Kick-off: vertical steam autoclave with a hinged lid

Small laboratories and clinics ask us for a floor-standing, top-loading steam steriliser for glassware, liquid media, instruments and dressings. They have no steam supply and no plumbed water. We plan 600 a year, at a middle price.

**Load and cycle**
- At least seven one-litre bottles, each 101 mm across and 225 mm tall, standing. Loads reach 20 kg.
- Saturated steam at 121 to 134 °C, 0.22 MPa gauge. Vessel and closure must pass a water test at 1.5 times that pressure.
- Empty, from 20 °C to 121 °C within 30 minutes.
- Liquids must not boil over while the pressure falls. After a power cut it must vent by itself within an hour.
- Purified water for one cycle is carried on board and poured in from a can.
- Each cycle is printed on 57 mm thermal paper.

**Site**
- One 220 V, 50 Hz circuit, 25 A.
- Site hoses: 8 mm for steam and overflow, 13 mm for the drain.
- Shut, at most 750 mm wide, 720 mm deep with fittings, and 1,100 mm high. There is 550 mm free on the right and a wall behind.
- Chamber mouth at most 850 mm above the floor.
- At most 150 kg dry; two people roll it into place. With the lid open it must not tip on a 5 degree slope.

**Use and safety**
- One person opens and closes it without tools, with at most 120 N from each hand.
- It can't be opened above 0.2 bar.
- It can't heat unless properly closed, even if the controller fails. Overpressure and running dry need protection of their own.

We are a stainless fabrication and machining shop. We have no deep-drawing press, and this volume won't pay for large plastics tools.

---

**What the steam does to the lid**

Seven 101 mm bottles, one in the middle, need a 303 mm circle. I make the basket 354 mm inside and the chamber 386 mm in bore, which leaves 11 mm round the basket's top hoop. The chamber is 515 mm deep, nominally 60 litres. The lowest 128 mm, under a loose perforated floor plate, is for water and heater.

At 0.22 MPa the bore alone gives 0.22 × π × 193² = 25.7 kN. Steam also reaches the seal groove at radius 199, so the water test at 0.33 MPa puts 0.33 × π × 199² = 41 kN on the lid. I size the closure for 41 kN.

Eight swing bolts would carry about 5 kN each, but the user would tighten eight of them every cycle. A bayonet ring closes fast, but needs locking segments milled round a ring over 400 mm across. I choose a beam over the lid, held by a post at each end, with one screw in the middle. The beam is heavy, but it is plate work and the user turns one wheel.

Lid and beam together weigh about 32 kg. On a rear hinge, 250 mm from their centre, that is 32 × 9.81 × 0.25 = 78 N·m to lift, so a tilting lid needs counterbalance springs. I let the beam swing sideways about one post instead, and nobody lifts the weight. It swings 120 degrees. At 96 degrees the lid's edge would still stand only 130 mm from the chamber's axis, and the basket's hoop needs 182. At 120 degrees it has 199.

**Beam, posts and screw**

The posts stand 506 mm apart. Half of 41 kN on a 253 mm arm bends the beam with 5.2 kN·m. At the nut it is 80 mm wide and 70 high, less the bores: 1.3 million mm⁴, with the far edge at 36 mm, so 145 MPa. The wheel, tightened with 120 N from each hand, adds at most 8.4 kN, which makes it 175 MPa; S355 yields at 325 in 80 mm plate. The blank is flame-cut from 80 mm plate, then bored and milled. Its tongue, 28 × 29 mm, sees 20.5 kN on 22 mm, about 115 MPa, or 139 with the wheel's share.

The latch post has a notch, open toward the chamber and toward the arriving tongue. Its back wall stops the swing. The pivot post has a 40 mm journal in two flanged, oil-soaked bronze bushes. Misuse sets that size. If someone tightens the wheel with the tongue outside the notch, 20 N·m gives about 6.4 kN of thrust (3.1 mm effective arm at friction 0.1). On 253 mm that is 1.6 kN·m, or about 260 MPa in the journal. Normalised C45 yields at about 305 MPa, so it survives that. But 120 N from each hand makes 26 N·m and about 340 MPa, so the post needs a stronger steel before release, such as 42CrMo4.

The spindle is Tr28 × 5 in 42CrMo4, in a bronze nut. Its lead angle, 5 / (π × 25.5), is 3.6 degrees, so it holds itself. Three turns lift the lid 15 mm, and its lowest edge, the centring spigot, then clears the rim by 8 mm. Two guide rods stop the lid turning with the screw.

The beam gives a few tenths of a millimetre under steam, so a plain flat gasket would lose squeeze just as pressure rises. I use a silicone ring with a heel, squeezed 1.4 mm, and a lip that steam presses onto the rim.

**Keeping it shut, and keeping it cold when open**

A tab on the lid presses a sprung pin in the deck. Shut, the pin is down 6.7 mm, and its switch trips at 6. The heel is then squeezed 1.4 − 0.7 = 0.7 mm, and 0.7 mm is left for the beam's give under steam. With the switch 1.8 mm higher, heating could start half a turn early, with the heel still 1.1 mm off the rim. If the beam is more than about a degree short of home, the spigot lands on the rim and the tab stops 0.3 mm above the pin. The 24 V for the contactor coil and the heater relay's drive passes through this switch and a 0.24 MPa pressure switch, so the processor can't override them.

The pressure lock is two rods under the spindle's collar, on opposite sides. The collar has twelve notches. Each rod has its own silicone diaphragm, of about 34 mm effective diameter, which pushes it up: 0.01 MPa × 908 mm² = 9 N at 0.1 bar, against a light spring. A single rod would never engage with a torn diaphragm. Here the other rod still locks, and steam blowing out past the idle one shows the tear.

A spring safety valve opens at 0.25 MPa. A hand-reset cut-out has its bulb clipped along the top of the heater, where running dry shows first.

**Heat and water**

Five litres of water and about 45 kg of steel need some 4.4 MJ to reach 121 °C. A 4.5 kW heater delivers that in 16 minutes. A separate boiler would be a second pressure vessel, so the heater lies in the chamber's bottom. Its top is 52.5 mm up, and the level electrode's tip 66 mm.

A pump fills the chamber from a 6.5 litre tank with a funnel in the deck. The purge port lies under the load, where air collects. A second valve, open without power, has a 1.5 mm orifice. It vents liquids slowly, and vents everything in a power cut.

**Making 600 a year**

The pieces that I make for steam are 304 stainless or silicone. The shell is 3 mm sheet, rolled and welded; its hoop stress at test is only 0.33 × 193 / 3 = 21 MPa, and 304 yields at about 200. Without a drawing press, the 4 mm bottom and 5 mm lid dome are spun, which asks for rounded knuckles: 45 mm inside radius in the bottom and 16 mm in the dome. Rim and lid ring are turned. The 20 mm header plate round the mouth carries both posts. Welding pulls it, so the post seats are milled afterwards, parallel to the rim.

Posts, spindle, nut and rods are turned. Tray, panels and cabinet are sheet steel, powder-coated. The large covers, beam shroud and console, are vacuum-formed, because injection tools that size won't pay; they need draft and round edges. The tank is rotation-moulded. The small funnel and the wheel are moulded. Seals are pressed in silicone. I buy castors, heater, valves, pump, sensors, gauge, screen, printer and switchgear.

**Order of assembly**

The legs are welded to the tray, then tank, castors and pump go on. The vessel is welded, tested, fitted out and jacketed apart, and hangs from its header on the legs, so closure forces never reach the cabinet. The electrics plate follows, with its units on the side away from the water, and is wired in place. Cabinet, deck and console come down over everything as one unit. Lid, screw and beam are built together, lowered onto the pivot and capped; shroud and wheel follow. The lid switch is set to height by its two nuts, and checked with the wheel tight. The side and rear panels close last.

**Against the brief**

- Bottles: met; seven need 303 mm and the basket has 354, and it is 275 deep for their 225. A 20 kg load puts about 34 MPa in its 1.5 mm floor, taken as a plain disc; three times that at the holes is still half of yield.
- Temperature and pressure test: to be tested. Beam, tongue and shell are below yield by the sums above. I estimate 125 MPa in the pivot journal at working pressure, because header and beam give, and so about 190 in the test; posts, nut, header, vessel bottom, lid boss and lid dome need the water test.
- Heating time: to be tested; 16 minutes before purge losses.
- Liquids and power cut: to be tested; I expect about half an hour.
- Water and record: met; 6.5 litres against 5, with a 57 mm printer.
- Supply: met; 4,600 W / 220 V = 21 A.
- Hoses: met; 8 and 13 mm tails.
- Size: met; about 650 mm wide, 640 deep over the drain cock, and 969 high with the lid raised. Open, it needs 465 mm on the right, and the lid reaches 41 mm behind the cabinet, less than the drain cock's 68.
- Mouth height: met, 741 mm.
- Mass: to be tested; specified at 110 kg, and I allow up to 125 kg until it is weighed.
- Tipping: to be tested. With the lid open I estimate the centre of mass 165 mm off the cabinet's centre line and 550 mm up, and the feet stand at 274, so about 11 degrees on its feet. With the castor wheels turned inward it is nearer 7.
- Hand force: to be tested; 20 N·m on a 218 mm grip circle is 92 N a hand.
- Lock: to be tested; each rod should engage at about 0.1 bar.
- No heat unless closed: to be tested. The lid switch trips 6.7 − 6 = 0.7 mm before the lid is tight, with the heel squeezed 0.7 mm; the beam's few tenths under steam should not open it.
- No heat past an open switch if the controller fails, and separate protection: to be tested, by faults set in the circuit.
- Price: not costed.

Some weak spots remain, and the first two must be put right before release, as must the pivot post's steel. Rim, lid ring and latch post are uncovered and hot after a cycle, so protection against burns is missed. They need covers, on rim and post loose ones for unloading, since the lid seals on the one and the shroud passes close to the other. Plain 3 mm silicone on steel at 134 °C would still be about 119 °C outside, with 0.2 W/mK through it and 10 W/m²K off it. I still have to work out a cover that stays cool enough to touch within the 7 mm between lid ring and shroud, and loose ones that go on safely over hot steel. The model has none of these covers. Nothing senses the lock rods, so one that sticks goes unnoticed and leaves the lock to the other. Each needs a switch that the controller checks every cycle; the model has none. If the rods meet teeth, the wheel can turn back up to 30 degrees, 0.4 mm, before they engage. There is no condenser, so steam must go to a drain or catch bottle. The tank is emptied only by pumping it through the chamber.

design.py (build123d, millimetres) builds the pieces and their assembly, and ends with product, the parts list, where each made piece names the folder of its shop programs. Its other words: bodies: what moves as one, the first standing still; joins: how the copies of a body hold; joints: a tree, each at 0 in the pose drawn; after: joints that move first; holds_by: the pair that keeps a setting, or hand, or load; loose: taken away before the rest moves; stops: copies that meet at the end of a range; followers: pushed along until they touch; rolls: how it runs on the floor; springs: their two ends; order: each copy with the way it comes from, and how far; show: about six seconds of the product at work; along: threaded on before the wire is fixed; bends: pressed aside as the other moves; in_place: wound, tied or threaded where it sits; carries: the load of its use; yearly: how many are made in a year; spec: the ratings, loads, sizes and flows of such a product; harnesses: wires and cables with their ends, holds and runs, cut to length; fills: oil, gas, sand, potting or vacuum in a vessel, not drawn. Part 1 of 3:

FILE: design.py
"""Vertical steam autoclave, 60 litres, with a swing-beam lid."""
from math import acos, atan2, cos, degrees, hypot, radians, sin, sqrt, tan

from build123d import *


# ---- Cabinet
WIDTH, DEPTH, FLOOR, DECK = 640, 560, 75, 735
SKIN, BASE_T, BEND_R, RETURN = 1.2, 4, 2, 25
SIDE, REAR = WIDTH / 2, DEPTH / 2
BASE_TOP, BASE_LIP, UPSTAND = FLOOR + BASE_T, 32, 150
BASE_SIDE, BASE_REAR = SIDE - SKIN - 0.5, REAR - SKIN - 1  # the cabinet's sides spring over the base; its front and back can't
PILOT, THIN_PILOT, CLEAR = 3.4, 3.2, 4.8  # for ST4.2 and M4 screws
CASTORS = [(x, y) for x in (-274, 274) for y in (-222, 222)]
CASTOR_WHEEL, CASTOR_TRAIL, CASTOR_FOOT, FOOT_LIFT = 50, 30, -16, 15
SKIRT_SCREWS = [(y, FLOOR + 20) for y in (-130, 170)]
HATCH, HATCH_PANEL, HATCH_Z = (460, 520), (500, 560), 410  # left side
HATCH_HOLES = [(y, z) for y in (-240, 240) for z in (-230, 0, 230)]
BACK, BACK_Z = (630, 518), 474
BACK_HOLES = [(x, z) for x in (-307, 307) for z in (-220, 0, 220)]
HATCH_SCREWS, BACK_SCREWS = [(y, HATCH_Z + z) for y, z in HATCH_HOLES], [(x, BACK_Z + z) for x, z in BACK_HOLES]
LOUVRE, LOUVRE_PITCH, LOUVRE_GRID = (80, 12, 5), (240, 34), (2, 12)
WINDOW_D, WINDOW_Z = 110, 655  # a hand reaches the safety valve's test ring through the rear panel
RIM_GAP, POST_GAP, DECK_SEAL_W, DECK_SEAL_FIT = 2.5, 1.5, 6, 0.25  # round rim and posts in the deck, each filled by a seal
PRINTER, PRINTER_FACE, PRINTER_BODY = (-233, 648), (105, 60, 5), (96, 52, 62)
PRINTER_SCREWS = (-30, 30)
FLAP_PIVOT, FLAP_PINS, UNIT_PLAY = (-25.5, 3.5), (1.6, 102), 0.2  # pins: diameter, length over both; play in printer and breaker
CATCH_X, CATCH_W, CATCH_YS, CATCH_END = 39, 8, (18.5, 21), -12.5  # on the flap's back, beside the paper
BARB, BARB_HOLD, BARB_LEAD = (16, -7, 0.5), 40, 25  # the catch's crest (y, z, radius) and the angles of its flanks
BOLT, BOLT_COLLAR, BOLT_Z, BOLT_TRAVEL = (4, 10), (5, 2), -4, (-0.3, 1.6)  # bolt and collar: diameter, length
BOLT_SPRING = (5, 0.5, 11, 19, 8)  # outside, wire, fitted and free length, active coils
BOLT_Y = BARB[0] + (BOLT_Z - BARB[1]) * tan(radians(BARB_HOLD)) - BOLT[0] / 2 / cos(radians(BARB_HOLD)) + BOLT[0] / 2 - BOLT[1]
BOLT_SEAT = BOLT_Y - BOLT_SPRING[2]
FILLER, FILLER_D, FILLER_MOUTH, FILLER_T = (-183, 203), 96, 80, 2

# ---- Console
CONSOLE, CONSOLE_SIZE, CONSOLE_H = (-257, -62), (126, 428), 50
CONSOLE_SLOPE, CONSOLE_DRAFT, CONSOLE_T = 1.6, 5, 3
SKIM, CONSOLE_GAP = 0.4, 1.4  # the top is faced flat for the fascia; the rim stands on 2 mm foam
PANEL_T = CONSOLE_T - SKIM
FASCIA, FASCIA_T = (111, 412), 0.8
GAUGE_Y, GAUGE_D, SCREEN_Y, SCREEN, BUTTON_Y, BUTTON_D = 157, 53, -3, (66, 122), -139, 19
PORT_Z, PORT_D = 23, 20
BUTTON_TRAVEL, BUTTON_TABS = 2.5, 4.75
CLEAT, CLEAT_YS, CLEAT_SCREWS = 15, (-165, 35), (-35, 35)
CLEAT_L = CONSOLE_SIZE[0] - 2 * CONSOLE_T - 0.2
DECK_WINDOWS = [(-262, -177), (-153, 23), (47, 140)]

# ---- Vessel
AXIS, BORE, WALL, CHAMBER = (78, -15), 386, 3, 515
R = BORE / 2
RIM_TOP, RIM_R, RIM_NECK, RIM_H = DECK + 6, 205, 199, 56
HEADER_TOP, HEADER_T, EAR = DECK - 14, 20, 45
HEADER_Z = HEADER_TOP - HEADER_T
SUMP, DISH_H, DISH_T = RIM_TOP - CHAMBER, 85, 4
SHELL_Z, SHELL_TOP = SUMP + DISH_H, RIM_TOP - RIM_H
G14, G12 = (13.157, 1.337), (20.955, 1.814)  # ISO 7 pipe threads 1/4 and 1/2: major diameter, pitch
G12_CORE = G12[0] - G12[1]
STAND_OFF = 1.5  # taper R fittings seal on PTFE tape in the parallel Rp sockets, and are turned on until they point right
SOCKET_D, SOCKET_L, PIPE_D, PIPE_WALL, PIPE_BEND = 19.8, 36, 16, 1.5, 40
DISH = [(PIPE_D / 2 + 0.1, 0), (76, 0, 60), (R, 42, 45), (R, DISH_H)]  # inside face
LEG, LEG_WALL, LEG_CAP = 30, 3, 8
LEGS = [(x, y) for x in (-130, 130) for y in (-205, 205)]
LEG_L = HEADER_Z - LEG_CAP - BASE_TOP
HIGH, LOW = 650, 330  # ports above the load, and between the water and the floor plate, where the air gathers
PORTS = {"exhaust": (156, HIGH), "gauge": (172, HIGH), "pressure": (188, HIGH), "limit": (204, HIGH), "purge": (45, LOW), "probe": (80, LOW), "fill": (105, LOW)}  # angle, height; the low ones lie behind the rear panel
SUMP_PORTS = {"level": (-48, 14), "cut-out": (48, -4)}
RELIEF_ANGLE, RELIEF_Z, RELIEF_R, RELIEF_RISE = 90, 470, 265, 80
BLOW_H, BLOW_SEAT, BLOW_X, BLOW_END = 30, 22, 100, 55  # the safety valve blows off through a pipe that ends under the base
DRAIN_Z, DRAIN_END, UNION_L, UNION_SEAT = 140, 272, 38, 10
HEATER_LEGS, HEATER_R, HEATER_H, HEATER_D, HEATER_END, GASKET_T = [(-24, -34), (24, -34)], 120, 45, 12, 45, 1.5
BULB_D, BULB_YS, BULB_CLIPS, CAPILLARY_D = 6, (8, 88), (20, 70), 2  # the cut-out's bulb is clipped along the top of the heater
VESSEL_STUD, PORT_FACE, PROBE_IN = (0, 42), SOCKET_L + STAND_OFF, 30
JACKET, JACKET_Z, STRAP_ZS = 20, (SHELL_Z, 680), (355, 590)
LUG, LUG_Z, LUG_ANGLES = (18, 25, 4), LOW + 20, (30, 150, 270)
TRIVET_D, TRIVET_T = 372, 2
BASKET_D, BASKET_H, BASKET_T = 356, 275, 1
FOOT_R, FOOT_D, TRIVET_Z = 156, 6, LUG_Z + LUG[2]  # a ring under the basket keeps both plates' holes open
BASKET_Z = TRIVET_Z + TRIVET_T + FOOT_D
BASKET_SLOT, BASKET_COLUMNS, BASKET_ROWS = (64, 10), 30, (52, 130, 208)
HANDLE_D, HANDLE_W, HANDLE_H, HANDLE_LAP, HANDLE_BEND, HOOP_D = 6, 110, 65, 20, 15, 4

# ---- Closure; heights are above the deck, with the lid raised, and x runs along the beam to its tongue
SPAN, SHUT, OPEN, SWING = 253, 225, 96, 120  # post to chamber axis; bearing of the shut beam; its swing as it stands, and in all
POST_D, POST_STUD, POST_H = 55, 50, 110
SEAT_D, POST_Z = 70, HEADER_TOP - 0.5  # the posts' seats are milled parallel to the rim after welding
DOWEL_D, DOWEL_R = 5, 20  # keys each post to the header
NOTCH, NOTCH_R, TONGUE = (47, 83), 6.5, (53, 82)
TONGUE_W, TONGUE_L, TONGUE_LEAD = 28, 38, 2
BEAM_W, BEAM_MID, EYE, EYE_SPOT = 80, (98, 168), (49, 95), 54
BUSH, BUSH_CHAMFER, JOURNAL_D = (40, 46, 20, 52, 3), 0.6, 39.95  # bore, outside, length, flange, its thickness
CAP_Z, CAP_R, CAP_T, CAP_BOLT, CAP_PINS, CAP_PIN_D = EYE[1] + BUSH[4] + 0.4, 37, 12, (16, 2, 26), (-11.5, 11.5), 4  # bolt: thread, pitch, tapped depth
STOP_R, STOP_D, STOP_IN, STOP_FIT = 33, 10, 18, 0.03
SCREW_D, LEAD, LIFT = 28, 5, 15  # Tr28 x 5
NUT_D, NUT_L, NUT_FLANGE, SPOT = 38, 45, (48, 6), (50, 1)
NUT_KEY_Z, NUT_KEY_D, NUT_KEY_IN = 36, 5.5, 2  # a set screw's dog point keys the nut
COLLAR_Z, COLLAR_D, COLLAR_T, LOCK_R, LOCK_NOTCH, LOCK_NOTCHES = 76, 58, 10, 25.5, 10, 12
BOSS_D, BOSS_Z, BOSS_TOP = 124, 50, COLLAR_Z + COLLAR_T
THRUST, THRUST_PLAY = (30.2, 3), 0.2
THRUST_Z = COLLAR_Z - THRUST_PLAY - THRUST[1]
RECESS_Z, THRUST_SEAT = THRUST_Z + 1.5, 30.5
RETAINER_D, RETAINER_T, RETAINER_PCD = 88, 6, 72
ROD_D, ROD_BORE, ROD_X, ROD_L, ROD_STUD = 14, 14.5, 52.5, 62, 14
RING_Z, RING_H, RING_R, GROOVE, DOVETAIL = 22, 17, (188, 211), (199, 206, 10), 0.8  # groove: radii, depth
SEAL_FIT, LIP, LIP_R, HEEL, LIP_ROOM = 0.3, 4, 196, 2.4, 3.5  # steam gets in above the lip and presses it on the rim
SEAL_HOLLOW = (201, 204.8, 5)  # radii, depth: room for the squeezed rubber
# The spigot centres the lid in the mouth. If the beam isn't home it lands on the rim, and the tab stays short of the switch.
SPIGOT, SPIGOT_H = (186, 189.5, R - 0.8), 8  # radii: inside, tip, outside
DOME_T = 5
DOME = [(BOSS_D / 2 + 0.1, 79), (RING_R[0] - DOME_T, 44, 16), (RING_R[0] - DOME_T, RING_Z + LIP_ROOM)]  # inside face
TAB_ANGLE, TAB_W, TAB_R, TAB_T = 95 - SHUT, 72, 244, 2
PIN_ANGLE, PIN_R, PIN_H, PIN_TRAVEL, SWITCH_Z = 88, 235, 14, 9, DECK - 0.3  # it trips 0.7 mm before the lid is tight, with the heel squeezed as much
LOCK_D, LOCK_STROKE, LOCK_FOOT, LOCK_BORE = 6, 5, (28, 4), (40, 16)  # foot and bore: diameter, height
LOCK_SEAT, LOCK_COVER, LOCK_PCD = (50, 1.2), (68, 3), 59  # the cover bears on the boss, and squeezes the diaphragm's 1.5 flange in its seat
LOCK_Z = BOSS_Z + LOCK_SEAT[1]
LOCK_SPRING = (12, 0.8, LOCK_BORE[1] - LOCK_SEAT[1] - LOCK_FOOT[1], 15)  # outside, wire, fitted and free length
SQUARE, HUB_Z, HUB_D, HUB_L = 17, 187, 36, 27
WHEEL_Z, WHEEL_R, WHEEL_RIM, WHEEL_RISE, WHEEL_TURN = 199, 120, (22, 18), 17, 30
WAIST, WAIST_R, SPOKE_W, SPOKE_T, SPOKES = 84, 50, 28, 11, 4
SHROUD_Z, SHROUD_T, SHROUD_DRAFT, RIDGE_W, RIDGE_ENDS = 25, 3, 3, 112, (-305, 292)
DRUM = [(223, 10), (221, 45, 6), (201, 51, 6), (194, 101, 6.5), (0, 190, 425)]
RIDGE = [(320, 133), (222, 126, 90), (82, 180, 160)]
SHROUD_WINDOW = (216, 282, 114)  # from, to, top
SLEEVES, SPACERS = (14.6, 10.3), (10.5, 6.3)  # the screws clamp on these, and silicone holds the shroud
SHROUD_SCREWS = [(-205, 76), (205, 76), (-30, 158), (30, 158)]

# ---- Electrics and water
PLATE_X, PLATE_T, PLATE_TOP, PLATE_FRONT, PLATE_FLANGE = -235, 2, 600, -255, 30
PLATE_FEET, PLATE_TIES = (-210, -90, 80), (120, 205)
BOARD, BOARD_SIZE, BOARD_HOLES, STANDOFF = (-130, 470), (110, 80, 1.6), (100, 70), 12
SUPPLY, SUPPLY_SIZE, SUPPLY_HOLES = (-30, 290), (129, 97, 30), (105, 77)
RELAY, RELAY_SINK, RELAY_HOLES = (145, 400), (120, 130, 41), 140
CONTACTOR, CONTACTOR_SIZE, CONTACTOR_HOLES = (80, 175), (45, 60, 58), 72
CUT_OUT, CUT_OUT_SIZE = (125, 190), (40, 40, 35)  # on the back, with its reset button outside
EARTHS = [(230, 260), (230, 300), (215, 495), (40, 160)]  # cord, vessel, deck and rear panel, base and service panel
GROMMETS = {"mains": (140, 150), "low": (-170, 150)}
UPRIGHT_TIES = {"heat": (140, 240), "bond": (215, 565), "low 1": (-170, 230), "low 2": (-170, 370), "vessel": (-100, 570), "console": (-160, 570)}
LEVEL_TIES = {"feed 1": (-15, 462), "feed 2": (50, 462), "far 1": (10, 575), "far 2": (150, 575)}
MAINS_X, GLAND_Z, BREAKER_Z, BREAKER_SIZE, BREAKER_HOLES = -268, 116, 180, (36, 44, 45), 58
ROCKER_W, ROCKER_THROW, ROCKER_PINS, ROCKER_STEM = 20, 20, (3, 23), (8, 18)  # pins and stem: diameter, length
PLUNGER, PLUNGER_TRAVEL, CAM_FLANK, CREST_R = (5, 11), (-0.3, 2), 25, 1  # diameter, length; it rides over a cam's crest at half the throw
PLUNGER_SPRING = (5, 0.6, 11, 18, 10)  # outside, wire, fitted and free length, active coils
CAM_R = ((PLUNGER_SPRING[2] + PLUNGER[1] - PLUNGER[0] / 2) * cos(radians(CAM_FLANK + ROCKER_THROW / 2)) + PLUNGER[0] / 2) / cos(radians(CAM_FLANK))
BULKHEADS = [(5, 185), (-22, 125), (245, 185)]  # slow exhaust, overflow, purge
PUMP, PUMP_HOLES = (250, 110), 64
TANK, TANK_SIZE, TANK_R, TANK_T, TANK_STRAPS = (-134, 210), (134, 116, 560), 40, 3, (250, 520)
SPOUT_D, SPOUT_L, INLET_D, OUTLET_D, OUTLET_Z = 16, 110, 20, 16, 25
TANK_PORTS = [*(((TANK_SIZE[0] / 2, 9, z), (1, 0, 0)) for z in (OUTLET_Z, TANK_SIZE[2] - 35)), ((4, -28, TANK_SIZE[2]), (0, 0, 1))]  # to the pump, overflow, level sensor
TANK_INLET = (FILLER[0] - TANK[0], FILLER[1] - TANK[1], TANK_SIZE[2])
DECK_STUD, CORD_D = (-290, 190), 12
WIRE_G = 73000  # shear modulus of stainless spring wire, MPa


def around(r, angle, about=(0, 0)):
    return about[0] + r * cos(radians(angle)), about[1] + r * sin(radians(angle))


def corners(size):
    return [(x * size[0] / 2, y * size[1] / 2) for x in (-1, 1) for y in (-1, 1)]


PIVOT, LATCH = around(SPAN, SHUT + 180, AXIS), around(SPAN, SHUT, AXIS)
LID = around(SPAN, SHUT + OPEN, PIVOT)
PIN = around(PIN_R, PIN_ANGLE, AXIS)
POST_SEATS = [around(SPAN, a) for a in (SHUT, SHUT + 180)]
DOWELS = [around(DOWEL_R, SHUT, seat) for seat in POST_SEATS]
LOCK_ANGLES = [90 + k * 360 / LOCK_NOTCHES for k in range(LOCK_NOTCHES)]
LOCK_YS = (LOCK_R, -LOCK_R)  # two rods, so that one still locks if the other's diaphragm is torn
LOCK_SCREWS = [around(LOCK_PCD / 2, a, (0, y)) for y in LOCK_YS for a in range(45, 360, 90)]
RELIEF_AT = around(RELIEF_R, RELIEF_ANGLE, AXIS)
RELIEF_TOP = RELIEF_Z + RELIEF_RISE - UNION_SEAT + UNION_L
BASKET_SLOTS = [((k + 0.5) * 360 / BASKET_COLUMNS, z) for k in range(BASKET_COLUMNS) for z in BASKET_ROWS]
UP = (Align.CENTER, Align.CENTER, Align.MIN)
DOWN = (Align.CENTER, Align.CENTER, Align.MAX)

# ---- Half sections of the turned pieces: (radius, height)
RIM = [(R, 0), (R + WALL, 0), (RIM_NECK, 9), (RIM_NECK, RIM_H - RIM_TOP + HEADER_TOP), (RIM_R, RIM_H - RIM_TOP + HEADER_TOP), (RIM_R, RIM_H - 1), (RIM_R - 1, RIM_H), (R + 0.5, RIM_H), (R, RIM_H - 0.5)]
POST_FOOT = [(0, -POST_STUD), (10, -POST_STUD), (12, 2 - POST_STUD), (12, 0), (POST_D / 2, 0)]
POST_TOP, POST_SEAT, JOURNAL_TOP = (DECK - POST_Z + z for z in (POST_H, EYE[0] - BUSH[4], CAP_Z))
LATCH_POST = POST_FOOT + [(POST_D / 2, POST_TOP - 1), (POST_D / 2 - 1, POST_TOP), (0, POST_TOP)]
PIVOT_POST = POST_FOOT + [(POST_D / 2, POST_SEAT - 1), (POST_D / 2 - 1, POST_SEAT), (JOURNAL_D / 2, POST_SEAT), (JOURNAL_D / 2, JOURNAL_TOP - 1), (JOURNAL_D / 2 - 1, JOURNAL_TOP), (0, JOURNAL_TOP)]
SCREW_FROM, SCREW_TO, SPINDLE_L = COLLAR_T + 9, HUB_Z - COLLAR_Z, HUB_Z - COLLAR_Z + HUB_L - 1
SPINDLE = [(0, 0), (COLLAR_D / 2 - 0.5, 0), (COLLAR_D / 2, 0.5), (COLLAR_D / 2, COLLAR_T), (11, COLLAR_T), (11, SCREW_FROM), (SCREW_D / 2, SCREW_FROM), (SCREW_D / 2, SCREW_TO), (11, SCREW_TO), (11, SPINDLE_L - 1), (10, SPINDLE_L), (0, SPINDLE_L)]
NUT = [(SCREW_D / 2, -NUT_FLANGE[1]), (NUT_FLANGE[0] / 2, -NUT_FLANGE[1]), (NUT_FLANGE[0] / 2, 0), (NUT_D / 2 + 0.03, 0), (NUT_D / 2 + 0.03, NUT_L - 2), (NUT_D / 2 - 0.5, NUT_L), (SCREW_D / 2, NUT_L)]
BOSS = [(0, BOSS_Z), (BOSS_D / 2, BOSS_Z), (BOSS_D / 2, BOSS_TOP - 1), (BOSS_D / 2 - 1, BOSS_TOP), (COLLAR_D / 2 + 0.25, BOSS_TOP), (COLLAR_D / 2 + 0.25, RECESS_Z), (THRUST_SEAT / 2, RECESS_Z), (THRUST_SEAT / 2, THRUST_Z), (0, THRUST_Z)]
ROD = [(0, -ROD_STUD), (4, -ROD_STUD), (5, 1 - ROD_STUD), (5, -4), (3.9, -4), (3.9, 0), (ROD_D / 2, 0), (ROD_D / 2, ROD_L - 1), (ROD_D / 2 - 1, ROD_L), (0, ROD_L)]
LOCK_L, LOCK_STOP = COLLAR_Z - THRUST_PLAY - 1 - LOCK_Z, LOCK_FOOT[1] + LOCK_SPRING[2] - LOCK_STROKE
LOCK_ROD = [(0, 0), (LOCK_FOOT[0] / 2, 0), (LOCK_FOOT[0] / 2, LOCK_FOOT[1]), (4.8, LOCK_FOOT[1]), (4.8, LOCK_STOP), (LOCK_D / 2, LOCK_STOP), (LOCK_D / 2, LOCK_L - 0.5), (LOCK_D / 2 - 0.5, LOCK_L), (0, LOCK_L)]
DIAPHRAGM = [(0, 0), (15, 0), (15, 6, 2), (19.1, 6, 2), (19.1, 0), (23.5, 0), (23.5, 1.5), (19.9, 1.5), (19.9, 6.8, 2.8), (14.2, 6.8, 2.8), (14.2, LOCK_SEAT[1]), (0, LOCK_SEAT[1])]
SOCKET = [(4, 0), (SOCKET_D / 2, 0), (SOCKET_D / 2, SOCKET_L), (G14[0] / 2, SOCKET_L), (G14[0] / 2, SOCKET_L - 13), (5.9, SOCKET_L - 13), (5.9, SOCKET_L - 18), (4, SOCKET_L - 18)]
UNION = [(PIPE_D / 2 + 0.1, 0), (11, 0), (14, 8), (14, UNION_L), (G12[0] / 2, UNION_L), (G12[0] / 2, UNION_L - 16), (G12_CORE / 2, UNION_L - 16), (G12_CORE / 2, UNION_L - 23), (6.5, UNION_L - 23), (6.5, UNION_SEAT), (PIPE_D / 2 + 0.1, UNION_SEAT)]
RING = [(SPIGOT[2], LIP_ROOM), (GROOVE[0], LIP_ROOM), (GROOVE[0], GROOVE[2]), (GROOVE[1] + DOVETAIL, GROOVE[2]), (GROOVE[1], 0), (RING_R[1], 0), (RING_R[1], RING_H - 2), (RING_R[1] - 2, RING_H),
        (RING_R[0] + 0.2, RING_H), (RING_R[0] + 0.2, LIP_ROOM), (SPIGOT[0], LIP_ROOM), (SPIGOT[0], -SPIGOT_H), (SPIGOT[1], -SPIGOT_H), (SPIGOT[2], 5 - SPIGOT_H)]
SEAL = [(GROOVE[0] - SEAL_FIT, GROOVE[2]), (GROOVE[0] - SEAL_FIT, 0.2), (LIP_R, 1.2 - LIP), (LIP_R, -LIP), (LIP_R + 1, -LIP), (GROOVE[0] + 0.8, -HEEL), (RIM_R - 2.5, -HEEL),
        (GROOVE[1] + SEAL_FIT, 1), (GROOVE[1] + DOVETAIL + SEAL_FIT, GROOVE[2]), (SEAL_HOLLOW[1], GROOVE[2]),
        (SEAL_HOLLOW[1] - 0.6, GROOVE[2] - SEAL_HOLLOW[2]), (SEAL_HOLLOW[0] + 0.6, GROOVE[2] - SEAL_HOLLOW[2]), (SEAL_HOLLOW[0], GROOVE[2])]
BEAM = [(-SPAN - BEAM_W / 2 - 1, EYE[0] - SPOT[1]), (-200, EYE[0] - SPOT[1], 40), (-85, BEAM_MID[0] - SPOT[1], 40), (85, BEAM_MID[0] - SPOT[1], 40), (187, TONGUE[0], 40),
        (SPAN - 1, TONGUE[0], 7), (SPAN - 1, TONGUE[1] + 1, 7), (SPAN - TONGUE_L, TONGUE[1] + 1, 8), (45, BEAM_MID[1], 60), (-45, BEAM_MID[1], 60),
        (-190, EYE[1] + SPOT[1], 30), (-SPAN - BEAM_W / 2 - 1, EYE[1] + SPOT[1])]
TONGUE_FLAT, LEAD_FROM = SPAN - 31, SPAN - 25


def path(points, close=False):
    """Straight lines through (x, y), rounded where a point has a radius as its third number."""
    edges, ends = [], [Vector(*p[:2]) for p in points]
    for i, p in enumerate(points):
        if len(p) == 2:
            edges.append([ends[i]])
            continue
        a, b = ((ends[k % len(ends)] - ends[i]).normalized() for k in (i - 1, i + 1))
        half = radians(a.get_angle(b)) / 2
        edges.append([ends[i] + a * p[2] / tan(half), ends[i] + (a + b).normalized() * p[2] * (1 / sin(half) - 1), ends[i] + b * p[2] / tan(half)])
    lines = [Edge.make_line(a[-1], b[0]) for a, b in zip(edges, edges[1:] + edges[:close])]
    return Wire(lines + [Edge.make_three_point_arc(*e) for e in edges if len(e) == 3])


def shape(points):
    return Face(path(points, True))


def strip(points, thickness, side=Side.LEFT):
    """The section of a sheet that lies on one side of a path."""
    with BuildSketch() as section:
        with BuildLine():
            add(path(points))
            offset(amount=thickness, side=side)
        make_face()
    return section.sketch


def turned(profile, mode=Mode.ADD):
    revolve(Plane.XZ * shape(profile), Axis.Z, mode=mode)


def steps(*rounds):
    """Cylinders along z: (diameter, from, to)."""
    for d, z0, z1 in rounds:
        with Locations((0, 0, z0)):
            Cylinder(d / 2, z1 - z0, align=UP)


def hexagon(flats, z0, z1):
    add(Solid.extrude(Face(Wire.make_polygon([(*around(flats / sqrt(3), a), z0) for a in range(0, 360, 60)])), (0, 0, z1 - z0)))


def block(size, at=(0, 0, 0), mode=Mode.ADD):
    with Locations(at):
        Box(*size, align=UP, mode=mode)


def drill(d, depth, places, way=(0, 0, -1), point=False):
    """Holes from each place along the way; a blind one ends in the drill's point."""
    hole = Solid.revolve(Plane.XZ * shape([(0, 0), (d / 2, 0), (d / 2, depth), (0, depth + point * d / 2 / tan(radians(59)))]), 360, Axis.Z)
    add([Plane(at, z_dir=way).location * hole for at in places], mode=Mode.SUBTRACT)


def tapped(d, pitch, depth, places, way=(0, 0, -1)):
    drill(d - pitch, depth + 3 * pitch, places, way, point=True)
    drill(d, depth, places, way)


def radial(angle, z, r=R):
    """On the chamber's wall, with z pointing outward and x down."""
    return Plane((*around(r, angle), z), x_dir=(0, 0, -1), z_dir=(*around(1, angle), 0)).location


def sieve(d, hole=10, pitch=24):
    """Places of the holes in a perforated disc."""
    return [around(ring * pitch, k * 60 / ring) for ring in range(1, int((d / 2 - hole - 4) / pitch) + 1) for k in range(6 * ring)]


# ---- Cabinet
def make_base():
    r = BASE_T
    with BuildPart() as base:
        across = [(-BASE_SIDE, FLOOR + BASE_LIP), (-BASE_SIDE, FLOOR, r + BASE_T), (BASE_SIDE, FLOOR, r + BASE_T), (BASE_SIDE, FLOOR + BASE_LIP)]
        along = [(-BASE_REAR, FLOOR + BASE_LIP), (-BASE_REAR, FLOOR, r + BASE_T), (BASE_REAR, FLOOR, r + BASE_T), (BASE_REAR, FLOOR + UPSTAND)]
        extrude(Plane.XZ * strip(across, BASE_T), BASE_REAR - r - BASE_T, both=True)
        extrude(Plane.YZ * strip(along, BASE_T), BASE_SIDE - r - BASE_T, both=True)
        drill(13, BASE_T, [(x, y, BASE_TOP) for x, y in CASTORS])
        drill(4, BASE_T, [(*p, BASE_TOP) for p in FLOOR_SCREWS])
        drill(PIPE_D + 4, BASE_T, [(RELIEF_AT[0] + BLOW_X, RELIEF_AT[1], BASE_TOP)])
        drill(4, WIDTH, [(-SIDE, y, z) for y, z in SKIRT_SCREWS], (1, 0, 0))
        for d, places in ((14.5, BULKHEADS), (30, [(AXIS[0], DRAIN_Z)]), (20.4, [(MAINS_X, GLAND_Z)]), (10.4, [CUT_OUT]), (CLEAR, [(PLATE_X + 18, z) for z in PLATE_TIES]),
                          (3.5, [(MAINS_X, BREAKER_Z + s * BREAKER_HOLES / 2) for s in (-1, 1)])):
            drill(d, 10, [(x, REAR, z) for x, z in places], (0, -1, 0))
        block((24, 10, 32), (MAINS_X, BASE_REAR, BREAKER_Z - 16), Mode.SUBTRACT)
    return base.part


def make_leg():
    with BuildPart() as leg:
        with BuildSketch():
            RectangleRounded(LEG, LEG, 4)
            RectangleRounded(LEG - 2 * LEG_WALL, LEG - 2 * LEG_WALL, 1, mode=Mode.SUBTRACT)
        extrude(amount=LEG_L)
    return leg.part


def make_leg_cap():
    with BuildPart() as cap:
        with BuildSketch():
            RectangleRounded(LEG, LEG, 4)
            Circle(4, mode=Mode.SUBTRACT)
        extrude(amount=LEG_CAP)
    return cap.part


def make_cabinet():
    r = BEND_R + SKIN
    plan = [(RETURN - SIDE, REAR), (-SIDE, REAR, r), (-SIDE, -REAR, r), (SIDE, -REAR, r), (SIDE, REAR, r), (SIDE - RETURN, REAR)]
    with BuildPart() as cabinet:
        extrude(Plane.XY.offset(FLOOR) * strip(plan, SKIN), DECK - SKIN - FLOOR, (0, 0, 1))
        with BuildSketch(Plane.YZ.offset(-SIDE)):
            with Locations((0, HATCH_Z)):
                RectangleRounded(*HATCH, 10)
        extrude(amount=SKIN, mode=Mode.SUBTRACT)
        block((PRINTER_BODY[0] + 1, 10, PRINTER_BODY[1] + 1), (PRINTER[0], -REAR, PRINTER[1] - PRINTER_BODY[1] / 2 - 0.5), Mode.SUBTRACT)
        drill(CLEAR, WIDTH, [(-SIDE, y, z) for y, z in SKIRT_SCREWS], (1, 0, 0))
        drill(THIN_PILOT, SKIN, [(-SIDE, y, z) for y, z in HATCH_SCREWS], (1, 0, 0))
        drill(THIN_PILOT, SKIN, [(x, REAR, z) for x, z in BACK_SCREWS], (0, -1, 0))
    return cabinet.part


def make_deck():
    r = BEND_R + SKIN
    with BuildPart() as deck:
        with BuildSketch(Plane.XY.offset(DECK)):
            add(shape([(-SIDE, -REAR, r), (SIDE, -REAR, r), (SIDE, REAR, r), (-SIDE, REAR, r)]))
            with Locations((0, REAR)):
                Rectangle(WIDTH - 2 * RETURN - 1, 2 * (r + 1), mode=Mode.SUBTRACT)
            for y0, y1 in DECK_WINDOWS:
                with Locations((CONSOLE[0], (y0 + y1) / 2)):
                    RectangleRounded(90, y1 - y0, 8, mode=Mode.SUBTRACT)
        extrude(amount=-SKIN)
        extrude(Plane.YZ * strip([(REAR, DECK - 20), (REAR, DECK, r), (REAR - 10, DECK)], SKIN), SIDE - RETURN - 2, both=True)
        for d, places in ((2 * (RIM_R + RIM_GAP), [AXIS]), (POST_D + 2 * POST_GAP, [PIVOT, LATCH]), (FILLER_MOUTH + 0.5, [FILLER]), (12.2, [PIN]), (CLEAR, CLEAT_HOLES)):
            drill(d, SKIN, [(*p, DECK) for p in places])
    return deck.part


def deck_seal(r, gap, floor):
    """Stands on the header and carries the deck; its neck is squeezed between the deck's edge and what passes through."""
    bore, neck, h = r - DECK_SEAL_FIT, r + gap + DECK_SEAL_FIT, DECK - SKIN - floor
    with BuildPart() as seal:
        turned([(bore, 0), (bore + DECK_SEAL_W, 0), (bore + DECK_SEAL_W, h), (neck, h), (neck, h + SKIN), (neck - 0.8, h + 2), (bore, h + 2)])
    return seal.part


def make_rim_seal():
    return deck_seal(RIM_R, RIM_GAP, HEADER_TOP)


def make_post_seal():
    return deck_seal(POST_D / 2, POST_GAP, POST_Z)


LOUVRES = [(p.position.X, p.position.Y) for p in GridLocations(*LOUVRE_PITCH, *LOUVRE_GRID).local_locations]
HATCH_OPENINGS = {CLEAR: HATCH_HOLES}
BACK_OPENINGS = {CLEAR: BACK_HOLES, WINDOW_D: [(-RELIEF_AT[0], WINDOW_Z - BACK_Z)]}
BACK_LOUVRES = [(x, z) for x, z in LOUVRES if z < WINDOW_Z - BACK_Z - WINDOW_D / 2 - LOUVRE[1]]


def louvred_panel(size, openings, louvres):
    l, w, h = LOUVRE
    hood = Solid.make_wedge(l, h, w, h, 0, l - h, 0, Plane((-l / 2, -w / 2, 0), x_dir=(1, 0, 0), z_dir=(0, 1, 0))).mirror(Plane.XY)
    with BuildPart() as panel:
        Box(*size, SKIN, align=UP)
        add([Pos(x, y, SKIN) * hood for x, y in louvres])
        add([Pos(x, y, 0) * hood for x, y in louvres], mode=Mode.SUBTRACT)
        for d, places in openings.items():
            drill(d, SKIN, [(*p, SKIN) for p in places])
    return panel.part


def make_service_panel():
    return louvred_panel(HATCH_PANEL, HATCH_OPENINGS, LOUVRES)


def make_rear_panel():
    return louvred_panel(BACK, BACK_OPENINGS, BACK_LOUVRES)


def make_electrics_plate():
    """Carries the electrics, on the side away from tank, pump and valves."""
    r, back = BEND_R + PLATE_T, BASE_REAR - BASE_T
    with BuildPart() as plate:
        section = [(PLATE_X + 15, PLATE_TOP), (PLATE_X, PLATE_TOP, r), (PLATE_X, BASE_TOP, r), (PLATE_X + PLATE_FLANGE, BASE_TOP)]
        extrude(Plane.XZ.offset(-PLATE_FRONT) * strip(section, PLATE_T), back - 12 - PLATE_FRONT, (0, 1, 0))
        plan = [(PLATE_X + PLATE_FLANGE, back), (PLATE_X, back, r), (PLATE_X, back - 20)]
        extrude(Plane.XY.offset(BASE_TOP + 22) * strip(plan, PLATE_T), PLATE_TOP - BASE_TOP - 44, (0, 0, 1))
        drill(CLEAR, PLATE_T, [(PLATE_X + 18, y, BASE_TOP + PLATE_T) for y in PLATE_FEET])
        drill(PILOT, PLATE_T, [(PLATE_X + 18, back, z) for z in PLATE_TIES], (0, -1, 0))
        ties = [(y + s, z) for y, z in UPRIGHT_TIES.values() for s in (-5, 5)] + [(y, z + s) for y, z in LEVEL_TIES.values() for s in (-5, 5)]
        for d, places in ((25, GROMMETS.values()), (5, ties), (5, EARTHS), (4.2, BOARD_POSTS), (3.5, SUPPLY_SCREWS), (PILOT, RELAY_SCREWS)):
            drill(d, PLATE_T, [(PLATE_X, y, z) for y, z in places], (1, 0, 0))
    return plate.part


def tank_form(inset):
    l, w, h = (size - 2 * inset for size in TANK_SIZE)
    with BuildPart() as form:
        with BuildSketch(Plane.XY.offset(inset)):
            RectangleRounded(l, w, TANK_R - inset)
        extrude(amount=h)
        fillet(form.edges().filter_by(Plane.XY), 9 - inset)
    return form.part


def make_tank():
    """Holds 6.5 litres of purified water for the fill pump. It breathes through its overflow; more than that passes backs up in the filler."""
    with BuildPart() as tank:
        add(tank_form(0))
        add(tank_form(TANK_T), mode=Mode.SUBTRACT)
        drill(INLET_D, 10, [TANK_INLET])
        for place, out in TANK_PORTS:
            drill(OUTLET_D, 10, [place], -Vector(out))
    return tank.part


def make_filler():
    mouth, spout = FILLER_MOUTH / 2, SPOUT_D / 2
    with BuildPart() as filler:
        section = [(FILLER_D / 2, 0), (mouth, 0, 1), (mouth - 3, -13, 6), (spout + 2, -32, 4), (spout - 0.5, -SPOUT_L)]
        revolve(Plane.XZ * strip(section, FILLER_T, Side.RIGHT), Axis.Z)
    return filler.part


def make_printer_clamp():
    t, (w, _, depth) = 1.5, PRINTER_BODY
    with BuildPart() as clamp:
        section = [(-w / 2 - 6, -SKIN), (-w / 2 - 6, -depth - 2 - t, 2 * t), (w / 2 + 6, -depth - 2 - t, 2 * t), (w / 2 + 6, -SKIN)]
        extrude(Plane.XZ * strip(section, t), 12, both=True)
        drill(4.5, t, [(x, 0, -depth - 2) for x in PRINTER_SCREWS])
    return clamp.part


# ---- Console
CONSOLE_TOP = Pos(0, 0, CONSOLE_H) * Rot(CONSOLE_SLOPE, 0, 0)
CONSOLE_NOSE = Pos(0, PORT_Z * tan(radians(CONSOLE_DRAFT)) - CONSOLE_SIZE[1] / 2, PORT_Z) * Rot(90 - CONSOLE_DRAFT, 0, 0)


def console_form(inset, low=CONSOLE_GAP):
    lean = inset / cos(radians(CONSOLE_DRAFT)) + low * tan(radians(CONSOLE_DRAFT))
    with BuildPart() as form:
        with BuildSketch(Plane.XY.offset(low)):
            Rectangle(CONSOLE_SIZE[0] - 2 * lean, CONSOLE_SIZE[1] - 2 * lean)
        extrude(amount=2 * CONSOLE_H, taper=CONSOLE_DRAFT)
        split(bisect_by=Plane(CONSOLE_TOP).offset(SKIM - inset), keep=Keep.BOTTOM)
        fillet(form.edges().filter_by(lambda e: e.center().Z > low + 1), 4.5 - inset)
    return form.part


def instrument_holes():
    with BuildSketch() as holes:
        with Locations((0, GAUGE_Y)):
            Circle(GAUGE_D / 2 + 0.3)
        with Locations((0, SCREEN_Y)):
            RectangleRounded(SCREEN[0] + 0.6, SCREEN[1] + 0.6, 3.3)
        with Locations((0, BUTTON_Y)):
            Circle(BUTTON_D / 2 + 0.25)
    return holes.sketch


def make_console():
    with BuildPart() as console:
        add(console_form(0))
        add(console_form(CONSOLE_T), mode=Mode.SUBTRACT)
        split(bisect_by=Plane(CONSOLE_TOP), keep=Keep.BOTTOM)
        extrude(CONSOLE_TOP * Pos(0, 0, 2) * instrument_holes(), -CONSOLE_T - 4, mode=Mode.SUBTRACT)
        with Locations(CONSOLE_NOSE):
            Cylinder(PORT_D / 2 + 0.25, 10, mode=Mode.SUBTRACT)
    return console.part


def make_fascia():
    with BuildPart() as fascia:
        with BuildSketch():
            RectangleRounded(*FASCIA, 2)
            add(instrument_holes(), mode=Mode.SUBTRACT)
        extrude(amount=FASCIA_T)
    return fascia.part


def make_cleat():
    half, lean = CLEAT_L / 2, CLEAT * tan(radians(CONSOLE_DRAFT))
    with BuildPart() as cleat:
        extrude(Plane.XZ * shape([(-half, 0), (half, 0), (half - lean, CLEAT), (lean - half, CLEAT)]), CLEAT / 2, both=True)
        drill(PILOT, CLEAT, [(x, 0, CLEAT) for x in CLEAT_SCREWS])
    return cleat.part


# ---- Vessel
def make_rim():
    with BuildPart() as rim:
        turned(RIM)
    return rim.part


def make_header():
    side = SPAN * sqrt(2) + 2 * EAR
    with BuildPart() as header:
        with BuildSketch():
            RectangleRounded(side, side, EAR)
            Circle(RIM_NECK + 0.2, mode=Mode.SUBTRACT)
        extrude(amount=HEADER_T)
        drill(24.5, HEADER_T, [(*p, HEADER_T) for p in POST_SEATS])
        drill(9, HEADER_T, [(*p, HEADER_T) for p in LEGS])
        drill(DOWEL_D, HEADER_T, [(*p, HEADER_T) for p in DOWELS])
        drill(SEAT_D, HEADER_TOP - POST_Z, [(*p, HEADER_T) for p in POST_SEATS])
    return header.part


SHELL_HOLES = [(*p, SOCKET_D + 0.2) for p in PORTS.values()] + [(RELIEF_ANGLE, RELIEF_Z, PIPE_D + 0.2)]
SUMP_HOLES = [(*p, SOCKET_D + 0.2) for p in SUMP_PORTS.values()] + [(*p, 16.5) for p in HEATER_LEGS]


def make_shell():
    with BuildPart() as shell:
        turned([(R, SHELL_Z), (R + WALL, SHELL_Z), (R + WALL, SHELL_TOP), (R, SHELL_TOP)])
        for angle, z, d in SHELL_HOLES:
            with Locations(radial(angle, z)):
                Cylinder(d / 2, 20, mode=Mode.SUBTRACT)
    return shell.part


def make_bottom():
    with BuildPart() as bottom:
        revolve(Plane.XZ * strip(DISH, DISH_T, Side.RIGHT), Axis.Z)
        for x, y, d in SUMP_HOLES:
            drill(d, 12, [(x, y, 5)])
    return bottom.part


def make_socket():
    with BuildPart() as socket:
        turned(SOCKET)
    return socket.part


def make_pipe_socket():
    with BuildPart() as socket:
        turned(UNION)
    return socket.part


def bent(points, d, wall=0):
    """Wire or pipe along a path in the XZ plane."""
    line = Plane.XZ * path(points)
    with BuildPart() as pipe:
        with BuildSketch(Plane(line @ 0, z_dir=line % 0)):
            Circle(d / 2)
            if wall:
                Circle(d / 2 - wall, mode=Mode.SUBTRACT)
        sweep(path=line)
    return pipe.part


DRAIN_PIPE = [(0, 0), (0, DRAIN_Z - SUMP, PIPE_BEND), (DRAIN_END - UNION_L + UNION_SEAT - AXIS[1], DRAIN_Z - SUMP)]
RELIEF_PIPE = [(0, 0), (RELIEF_R - R, 0, PIPE_BEND), (RELIEF_R - R, RELIEF_RISE)]
BLOW_PIPE = [(BLOW_SEAT, 0), (BLOW_X, 0, PIPE_BEND), (BLOW_X, BLOW_END - RELIEF_TOP - STAND_OFF - BLOW_H)]
HANDLE = [(-HANDLE_W / 2, 0), (-HANDLE_W / 2, HANDLE_H, HANDLE_BEND), (HANDLE_W / 2, HANDLE_H, HANDLE_BEND), (HANDLE_W / 2, 0)]


def make_drain_pipe():
    return bent(DRAIN_PIPE, PIPE_D, PIPE_WALL)


def make_relief_pipe():
    return bent(RELIEF_PIPE, PIPE_D, PIPE_WALL)


def make_discharge_pipe():
    return bent(BLOW_PIPE, PIPE_D, PIPE_WALL)


def make_lug():
    with BuildPart() as lug:
        with BuildSketch():
            with Locations((R, 0)):
                RectangleRounded(2 * LUG[0], LUG[1], 4)
            Circle(R - 0.05, mode=Mode.INTERSECT)
        extrude(amount=LUG[2])
    return lug.part


def perforated(d, thickness):
    with BuildPart() as disc:
        with BuildSketch():
            Circle(d / 2)
            with Locations(sieve(d)):
                Circle(5, mode=Mode.SUBTRACT)
            Circle(12, mode=Mode.SUBTRACT)  # for a finger
        extrude(amount=thickness)
    return disc.part


def make_floor_plate():
    return perforated(TRIVET_D, TRIVET_T)


def make_basket_floor():
    return perforated(BASKET_D, 1.5)


def make_basket_wall():
    slot = extrude(SlotOverall(*BASKET_SLOT), 3, both=True)
    with BuildPart() as wall:
        turned([(BASKET_D / 2 - BASKET_T, 0), (BASKET_D / 2, 0), (BASKET_D / 2, BASKET_H), (BASKET_D / 2 - BASKET_T, BASKET_H)])
        add([radial(angle, z, BASKET_D / 2) * slot for angle, z in BASKET_SLOTS], mode=Mode.SUBTRACT)
    return wall.part


def make_basket_hoop():
    """Guards the wall's cut edge."""
    with BuildPart() as hoop:
        Torus((BASKET_D + HOOP_D) / 2, HOOP_D / 2)
    return hoop.part


def make_basket_foot():
    with BuildPart() as foot:
        Torus(FOOT_R, FOOT_D / 2)
    return foot.part


def make_basket_handle():
    return bent(HANDLE, HANDLE_D)


# ---- Closure
def make_pivot_post():
    with BuildPart() as post:
        turned(PIVOT_POST)
        drill(DOWEL_D + 0.1, 8, [(DOWEL_R, 0, 0)], (0, 0, 1), point=True)
        tapped(*CAP_BOLT, [(0, 0, JOURNAL_TOP)])
        drill(CAP_PIN_D + 0.1, 10, [(x, 0, JOURNAL_TOP) for x in CAP_PINS], point=True)
    return post.part


def make_latch_post():
    """The notch is open toward the chamber and toward the arriving tongue; its back wall stops the swing."""
    z0, z1 = (DECK - POST_Z + z for z in NOTCH)
    with BuildPart() as post:
        turned(LATCH_POST)
        drill(DOWEL_D + 0.1, 8, [(DOWEL_R, 0, 0)], (0, 0, 1), point=True)
        extrude(Plane.XZ.offset(TONGUE_W / 2) * shape([(-POST_D, z0), (1, z0, NOTCH_R), (1, z1, NOTCH_R), (-POST_D, z1)]), POST_D, (0, 1, 0), mode=Mode.SUBTRACT)
    return post.part


def make_pivot_bush():
    """The chamfer of its bore clears the radius at the journal's root."""
    with BuildPart() as bush:
        steps((BUSH[1], BUSH[4] - BUSH[2], 0), (BUSH[3], 0, BUSH[4]))
        drill(BUSH[0], BUSH[2], [(0, 0, BUSH[4])])
        chamfer(bush.edges().filter_by(GeomType.CIRCLE).group_by(SortBy.RADIUS)[0], BUSH_CHAMFER)
    return bush.part


def make_pivot_cap():
    """Holds the beam down; the beam's pin runs in its sector and meets the end of it when the lid is open."""
    with BuildPart() as cap:
        with BuildSketch():
            Circle(CAP_R)
            end = Rot(0, 0, SWING) * shape([(0, STOP_D / 2), (0, -CAP_R / 2), (CAP_R, -CAP_R / 2), (CAP_R, STOP_D / 2)])
            add(shape([(0, 0), *(around(2 * CAP_R, a) for a in (-14, SWING / 2, SWING))]) + end, mode=Mode.SUBTRACT)
            Circle(STOP_R - STOP_D / 2 - 0.5)
        extrude(amount=CAP_T)
        drill(CAP_BOLT[0] + 0.5, CAP_T, [(0, 0, CAP_T)])
        drill(CAP_PIN_D, CAP_T, [(x, 0, CAP_T) for x in CAP_PINS])
    return cap.part

def make_beam():
    with BuildPart() as beam:
        extrude(Plane.XZ * shape(BEAM), BEAM_W / 2, both=True)
        with BuildSketch():
            add(shape([(-SPAN, -BEAM_W / 2), (SPAN - TONGUE_L, -BEAM_W / 2), (SPAN - TONGUE_L, -TONGUE_W / 2, 10), (SPAN, -TONGUE_W / 2),
                       (SPAN, TONGUE_W / 2), (SPAN - TONGUE_L, TONGUE_W / 2, 10), (SPAN - TONGUE_L, BEAM_W / 2), (-SPAN, BEAM_W / 2)]))
            with Locations((-SPAN, 0)):
                Circle(BEAM_W / 2)
        extrude(amount=BEAM_MID[1], mode=Mode.INTERSECT)
        block((TONGUE_L, BEAM_W, 5), (TONGUE_FLAT + TONGUE_L / 2, 0, TONGUE[1]), Mode.SUBTRACT)
        lead = Pos(LEAD_FROM, -TONGUE_W / 2, TONGUE[1] - TONGUE_LEAD)  # the chamfer that leads the tongue under the notch's roof
        add(lead * Solid.make_cone(0, 4, 4), mode=Mode.SUBTRACT)
        extrude(lead * (Plane.YZ * shape([(0, 0), (4, 4), (-4, 4)])), TONGUE_L, (1, 0, 0), mode=Mode.SUBTRACT)
        drill(SPOT[0], 5, [(0, 0, BEAM_MID[0])])
        drill(EYE_SPOT, 5, [(-SPAN, 0, EYE[0])])
        drill(EYE_SPOT, 5, [(-SPAN, 0, EYE[1])], (0, 0, 1))
        drill(BUSH[1], EYE[1], [(-SPAN, 0, EYE[1])])
        drill(NUT_D, NUT_L + 1, [(0, 0, BEAM_MID[0])], (0, 0, 1))
        drill(SCREW_D + 2, BEAM_MID[1], [(0, 0, BEAM_MID[1])])
        drill(ROD_BORE, ROD_L - 7, [(x, 0, BEAM_MID[0] - SPOT[1]) for x in (-ROD_X, ROD_X)], (0, 0, 1), point=True)
        drill(STOP_D - 0.2, STOP_IN + 2, [(STOP_R - SPAN, 0, EYE[1] + SPOT[1])], point=True)
        drill(STOP_D - STOP_FIT, STOP_IN + 1, [(STOP_R - SPAN, 0, EYE[1] + SPOT[1])])
        drill(8, BEAM_W / 2, [(0, BEAM_W / 2, BEAM_MID[0] + NUT_KEY_Z)], (0, -1, 0))
        tapped(5, 0.8, 12, [(x, BEAM_W / 2, z) for x, z in SHROUD_SCREWS], (0, -1, 0))
    return beam.part


def make_spindle_nut():
    with BuildPart() as nut:
        turned(NUT)
        drill(NUT_KEY_D + 0.1, NUT_KEY_IN + 0.1, [(0, NUT_D / 2 + 0.1, NUT_KEY_Z)], (0, -1, 0))
    return nut.part


def make_spindle():
    with BuildPart() as spindle:
        turned(SPINDLE)
        with BuildSketch(Plane.XY.offset(SCREW_TO)):
            Circle(SCREW_D)
            Rectangle(SQUARE - 0.05, SQUARE - 0.05, mode=Mode.SUBTRACT)
        extrude(amount=HUB_L, mode=Mode.SUBTRACT)
        tapped(8, 1.25, 16, [(0, 0, SPINDLE_L)])
        with BuildSketch():
            with PolarLocations(LOCK_R + LOCK_NOTCH / 2, LOCK_NOTCHES, LOCK_ANGLES[0]):
                SlotCenterToCenter(LOCK_NOTCH, LOCK_NOTCH)
        extrude(amount=COLLAR_T, mode=Mode.SUBTRACT)
    return spindle.part


RETAINER_SCREWS = [around(RETAINER_PCD / 2, a) for a in range(45, 360, 90)]


def make_lid_boss():
    with BuildPart() as boss:
        turned(BOSS)
        tapped(10, 1.5, ROD_STUD + 2, [(x, 0, BOSS_TOP) for x in (-ROD_X, ROD_X)])
        tapped(5, 0.8, 12, [(*p, BOSS_TOP) for p in RETAINER_SCREWS])
        for d, depth in (LOCK_SEAT, LOCK_BORE, (LOCK_D + 0.3, BOSS_TOP)):
            drill(d, depth, [(0, y, BOSS_Z) for y in LOCK_YS], (0, 0, 1))
        tapped(4, 0.7, 9, [(*p, BOSS_Z) for p in LOCK_SCREWS], (0, 0, 1))
    return boss.part


def make_lid_dome():
    with BuildPart() as dome:
        revolve(Plane.XZ * strip([(BOSS_D / 4, DOME[0][1]), *DOME], DOME_T), Axis.Z)
        Hole(DOME[0][0])
    return dome.part


def make_lid_ring():
    with BuildPart() as ring:
        turned(RING)
    return ring.part


def make_lid_seal():
    with BuildPart() as seal:
        turned(SEAL)
    return seal.part


def make_switch_tab():
    with BuildPart() as tab:
        with BuildSketch():
            with Locations((RING_R[1], 0)):
                RectangleRounded(2 * (TAB_R - RING_R[1]), TAB_W, 4)
            Circle(RING_R[1] + 0.05, mode=Mode.SUBTRACT)
        extrude(amount=TAB_T)
    return tab.part


def make_thrust_washer():
    with BuildPart() as washer:
        Cylinder(THRUST[0] / 2, THRUST[1], align=UP)
        Hole(3)
    return washer.part


def make_retainer():
    with BuildPart() as retainer:
        Cylinder(RETAINER_D / 2, RETAINER_T, align=UP)
        Hole(SCREW_D / 2 + 0.5)
        drill(5.5, RETAINER_T, [(*p, RETAINER_T) for p in RETAINER_SCREWS])
    return retainer.part


def make_guide_rod():
    with BuildPart() as rod:
        turned(ROD)
        drill(4, ROD_D, [(0, ROD_D / 2, ROD_L - 8)], (0, -1, 0))  # for a tommy bar
    return rod.part


def make_lock_rod():
    """From 0.1 bar the diaphragm holds the rod in a notch of the spindle's collar. If it meets a tooth, it rises at the next notch: the wheel gives 30 degrees, 0.4 mm, at most."""
    with BuildPart() as rod:
        turned(LOCK_ROD)
    return rod.part


def make_lock_diaphragm():
    with BuildPart() as diaphragm:
        turned(DIAPHRAGM)
    return diaphragm.part


def make_lock_cover():
    """One plate holds both diaphragms."""
    d, t = LOCK_COVER
    with BuildPart() as cover:
        with BuildSketch():
            SlotCenterToCenter(2 * LOCK_R, d, rotation=90)
        extrude(amount=t)
        drill(4.5, t, [(*p, t) for p in LOCK_SCREWS])
        for y in LOCK_YS:
            drill(6, t, [(0, y, t), *((*around(16, a, (0, y)), t) for a in range(0, 360, 90))])  # steam in, condensate out
    return cover.part


def make_lock_spring():
    outer, wire, fitted, _ = LOCK_SPRING
    with BuildPart() as spring:
        Cylinder(outer / 2, fitted, align=UP)
        Hole(outer / 2 - wire)
    return spring.part


def make_wheel_hub():
    with BuildPart() as hub:
        Cylinder(HUB_D / 2, HUB_L, align=UP)
        Hole(SQUARE / 2 + 0.25)
        Box(SQUARE, SQUARE, 3 * HUB_L, mode=Mode.SUBTRACT)
    return hub.part


def wheel_rim(section):
    """A section (inward from the edge, height) swept round the wheel's outline, which is waisted at two places."""
    with BuildSketch() as plan:
        Circle(WHEEL_R)
        with Locations((0, WAIST + WAIST_R), (0, -WAIST - WAIST_R)):
            Circle(WAIST_R, mode=Mode.SUBTRACT)
        fillet(plan.vertices().filter_by(lambda v: abs(v.Y) > 1), 55)
    line = plan.sketch.face().outer_wire()
    inward = (line % 0).cross(Vector(0, 0, 1))
    inward *= -1 if inward.dot(line @ 0) > 0 else 1
    return Solid.sweep(Plane(line @ 0, x_dir=inward, z_dir=inward.cross(Vector(0, 0, 1))) * shape(section), line)


WHEEL_TOP = WHEEL_RISE + WHEEL_RIM[1]
WHEEL_DISH = [(0, 0), (30, 0), (88, WHEEL_RISE), (WHEEL_R + 60, WHEEL_RISE)]  # the underside of boss, spokes and rim
WHEEL_GROOVE = [(7, WHEEL_RISE), (7.5, WHEEL_TOP - 7, 2), (WHEEL_RIM[0] - 7.5, WHEEL_TOP - 7, 2), (WHEEL_RIM[0] - 7, WHEEL_RISE)]


def make_handwheel():
    w = WHEEL_RIM[0]
    with BuildPart() as wheel:
        with BuildSketch():
            with PolarLocations(0, SPOKES, 45):
                Rectangle(WHEEL_R - 11, SPOKE_W, align=(Align.MIN, Align.CENTER))
        extrude(amount=WHEEL_TOP, taper=3)
        turned([(20, 0), *WHEEL_DISH[1:], (WHEEL_DISH[3][0], WHEEL_RISE + SPOKE_T), (88, WHEEL_RISE + SPOKE_T), (20, SPOKE_T + 1)], Mode.INTERSECT)
        add(wheel_rim([(0, WHEEL_RISE), (1, WHEEL_TOP, 6), (w - 1, WHEEL_TOP, 6), (w, WHEEL_RISE)]))
        turned([(HUB_D / 2, 0), (29, 0), (28, 22, 4), (HUB_D / 2 + 0.3, 22), (HUB_D / 2, HUB_Z + HUB_L - WHEEL_Z)])
        add(wheel_rim(WHEEL_GROOVE), mode=Mode.SUBTRACT)
    return wheel.part


def mirrored(half, low, inset):
    """A symmetric side view from its right half, moved inward by inset."""
    right = [(half[0][0], low), *half]
    return Face(path(right + [(-x, *rest) for x, *rest in right[::-1] if x], True).offset_2d(-inset - 0.001))
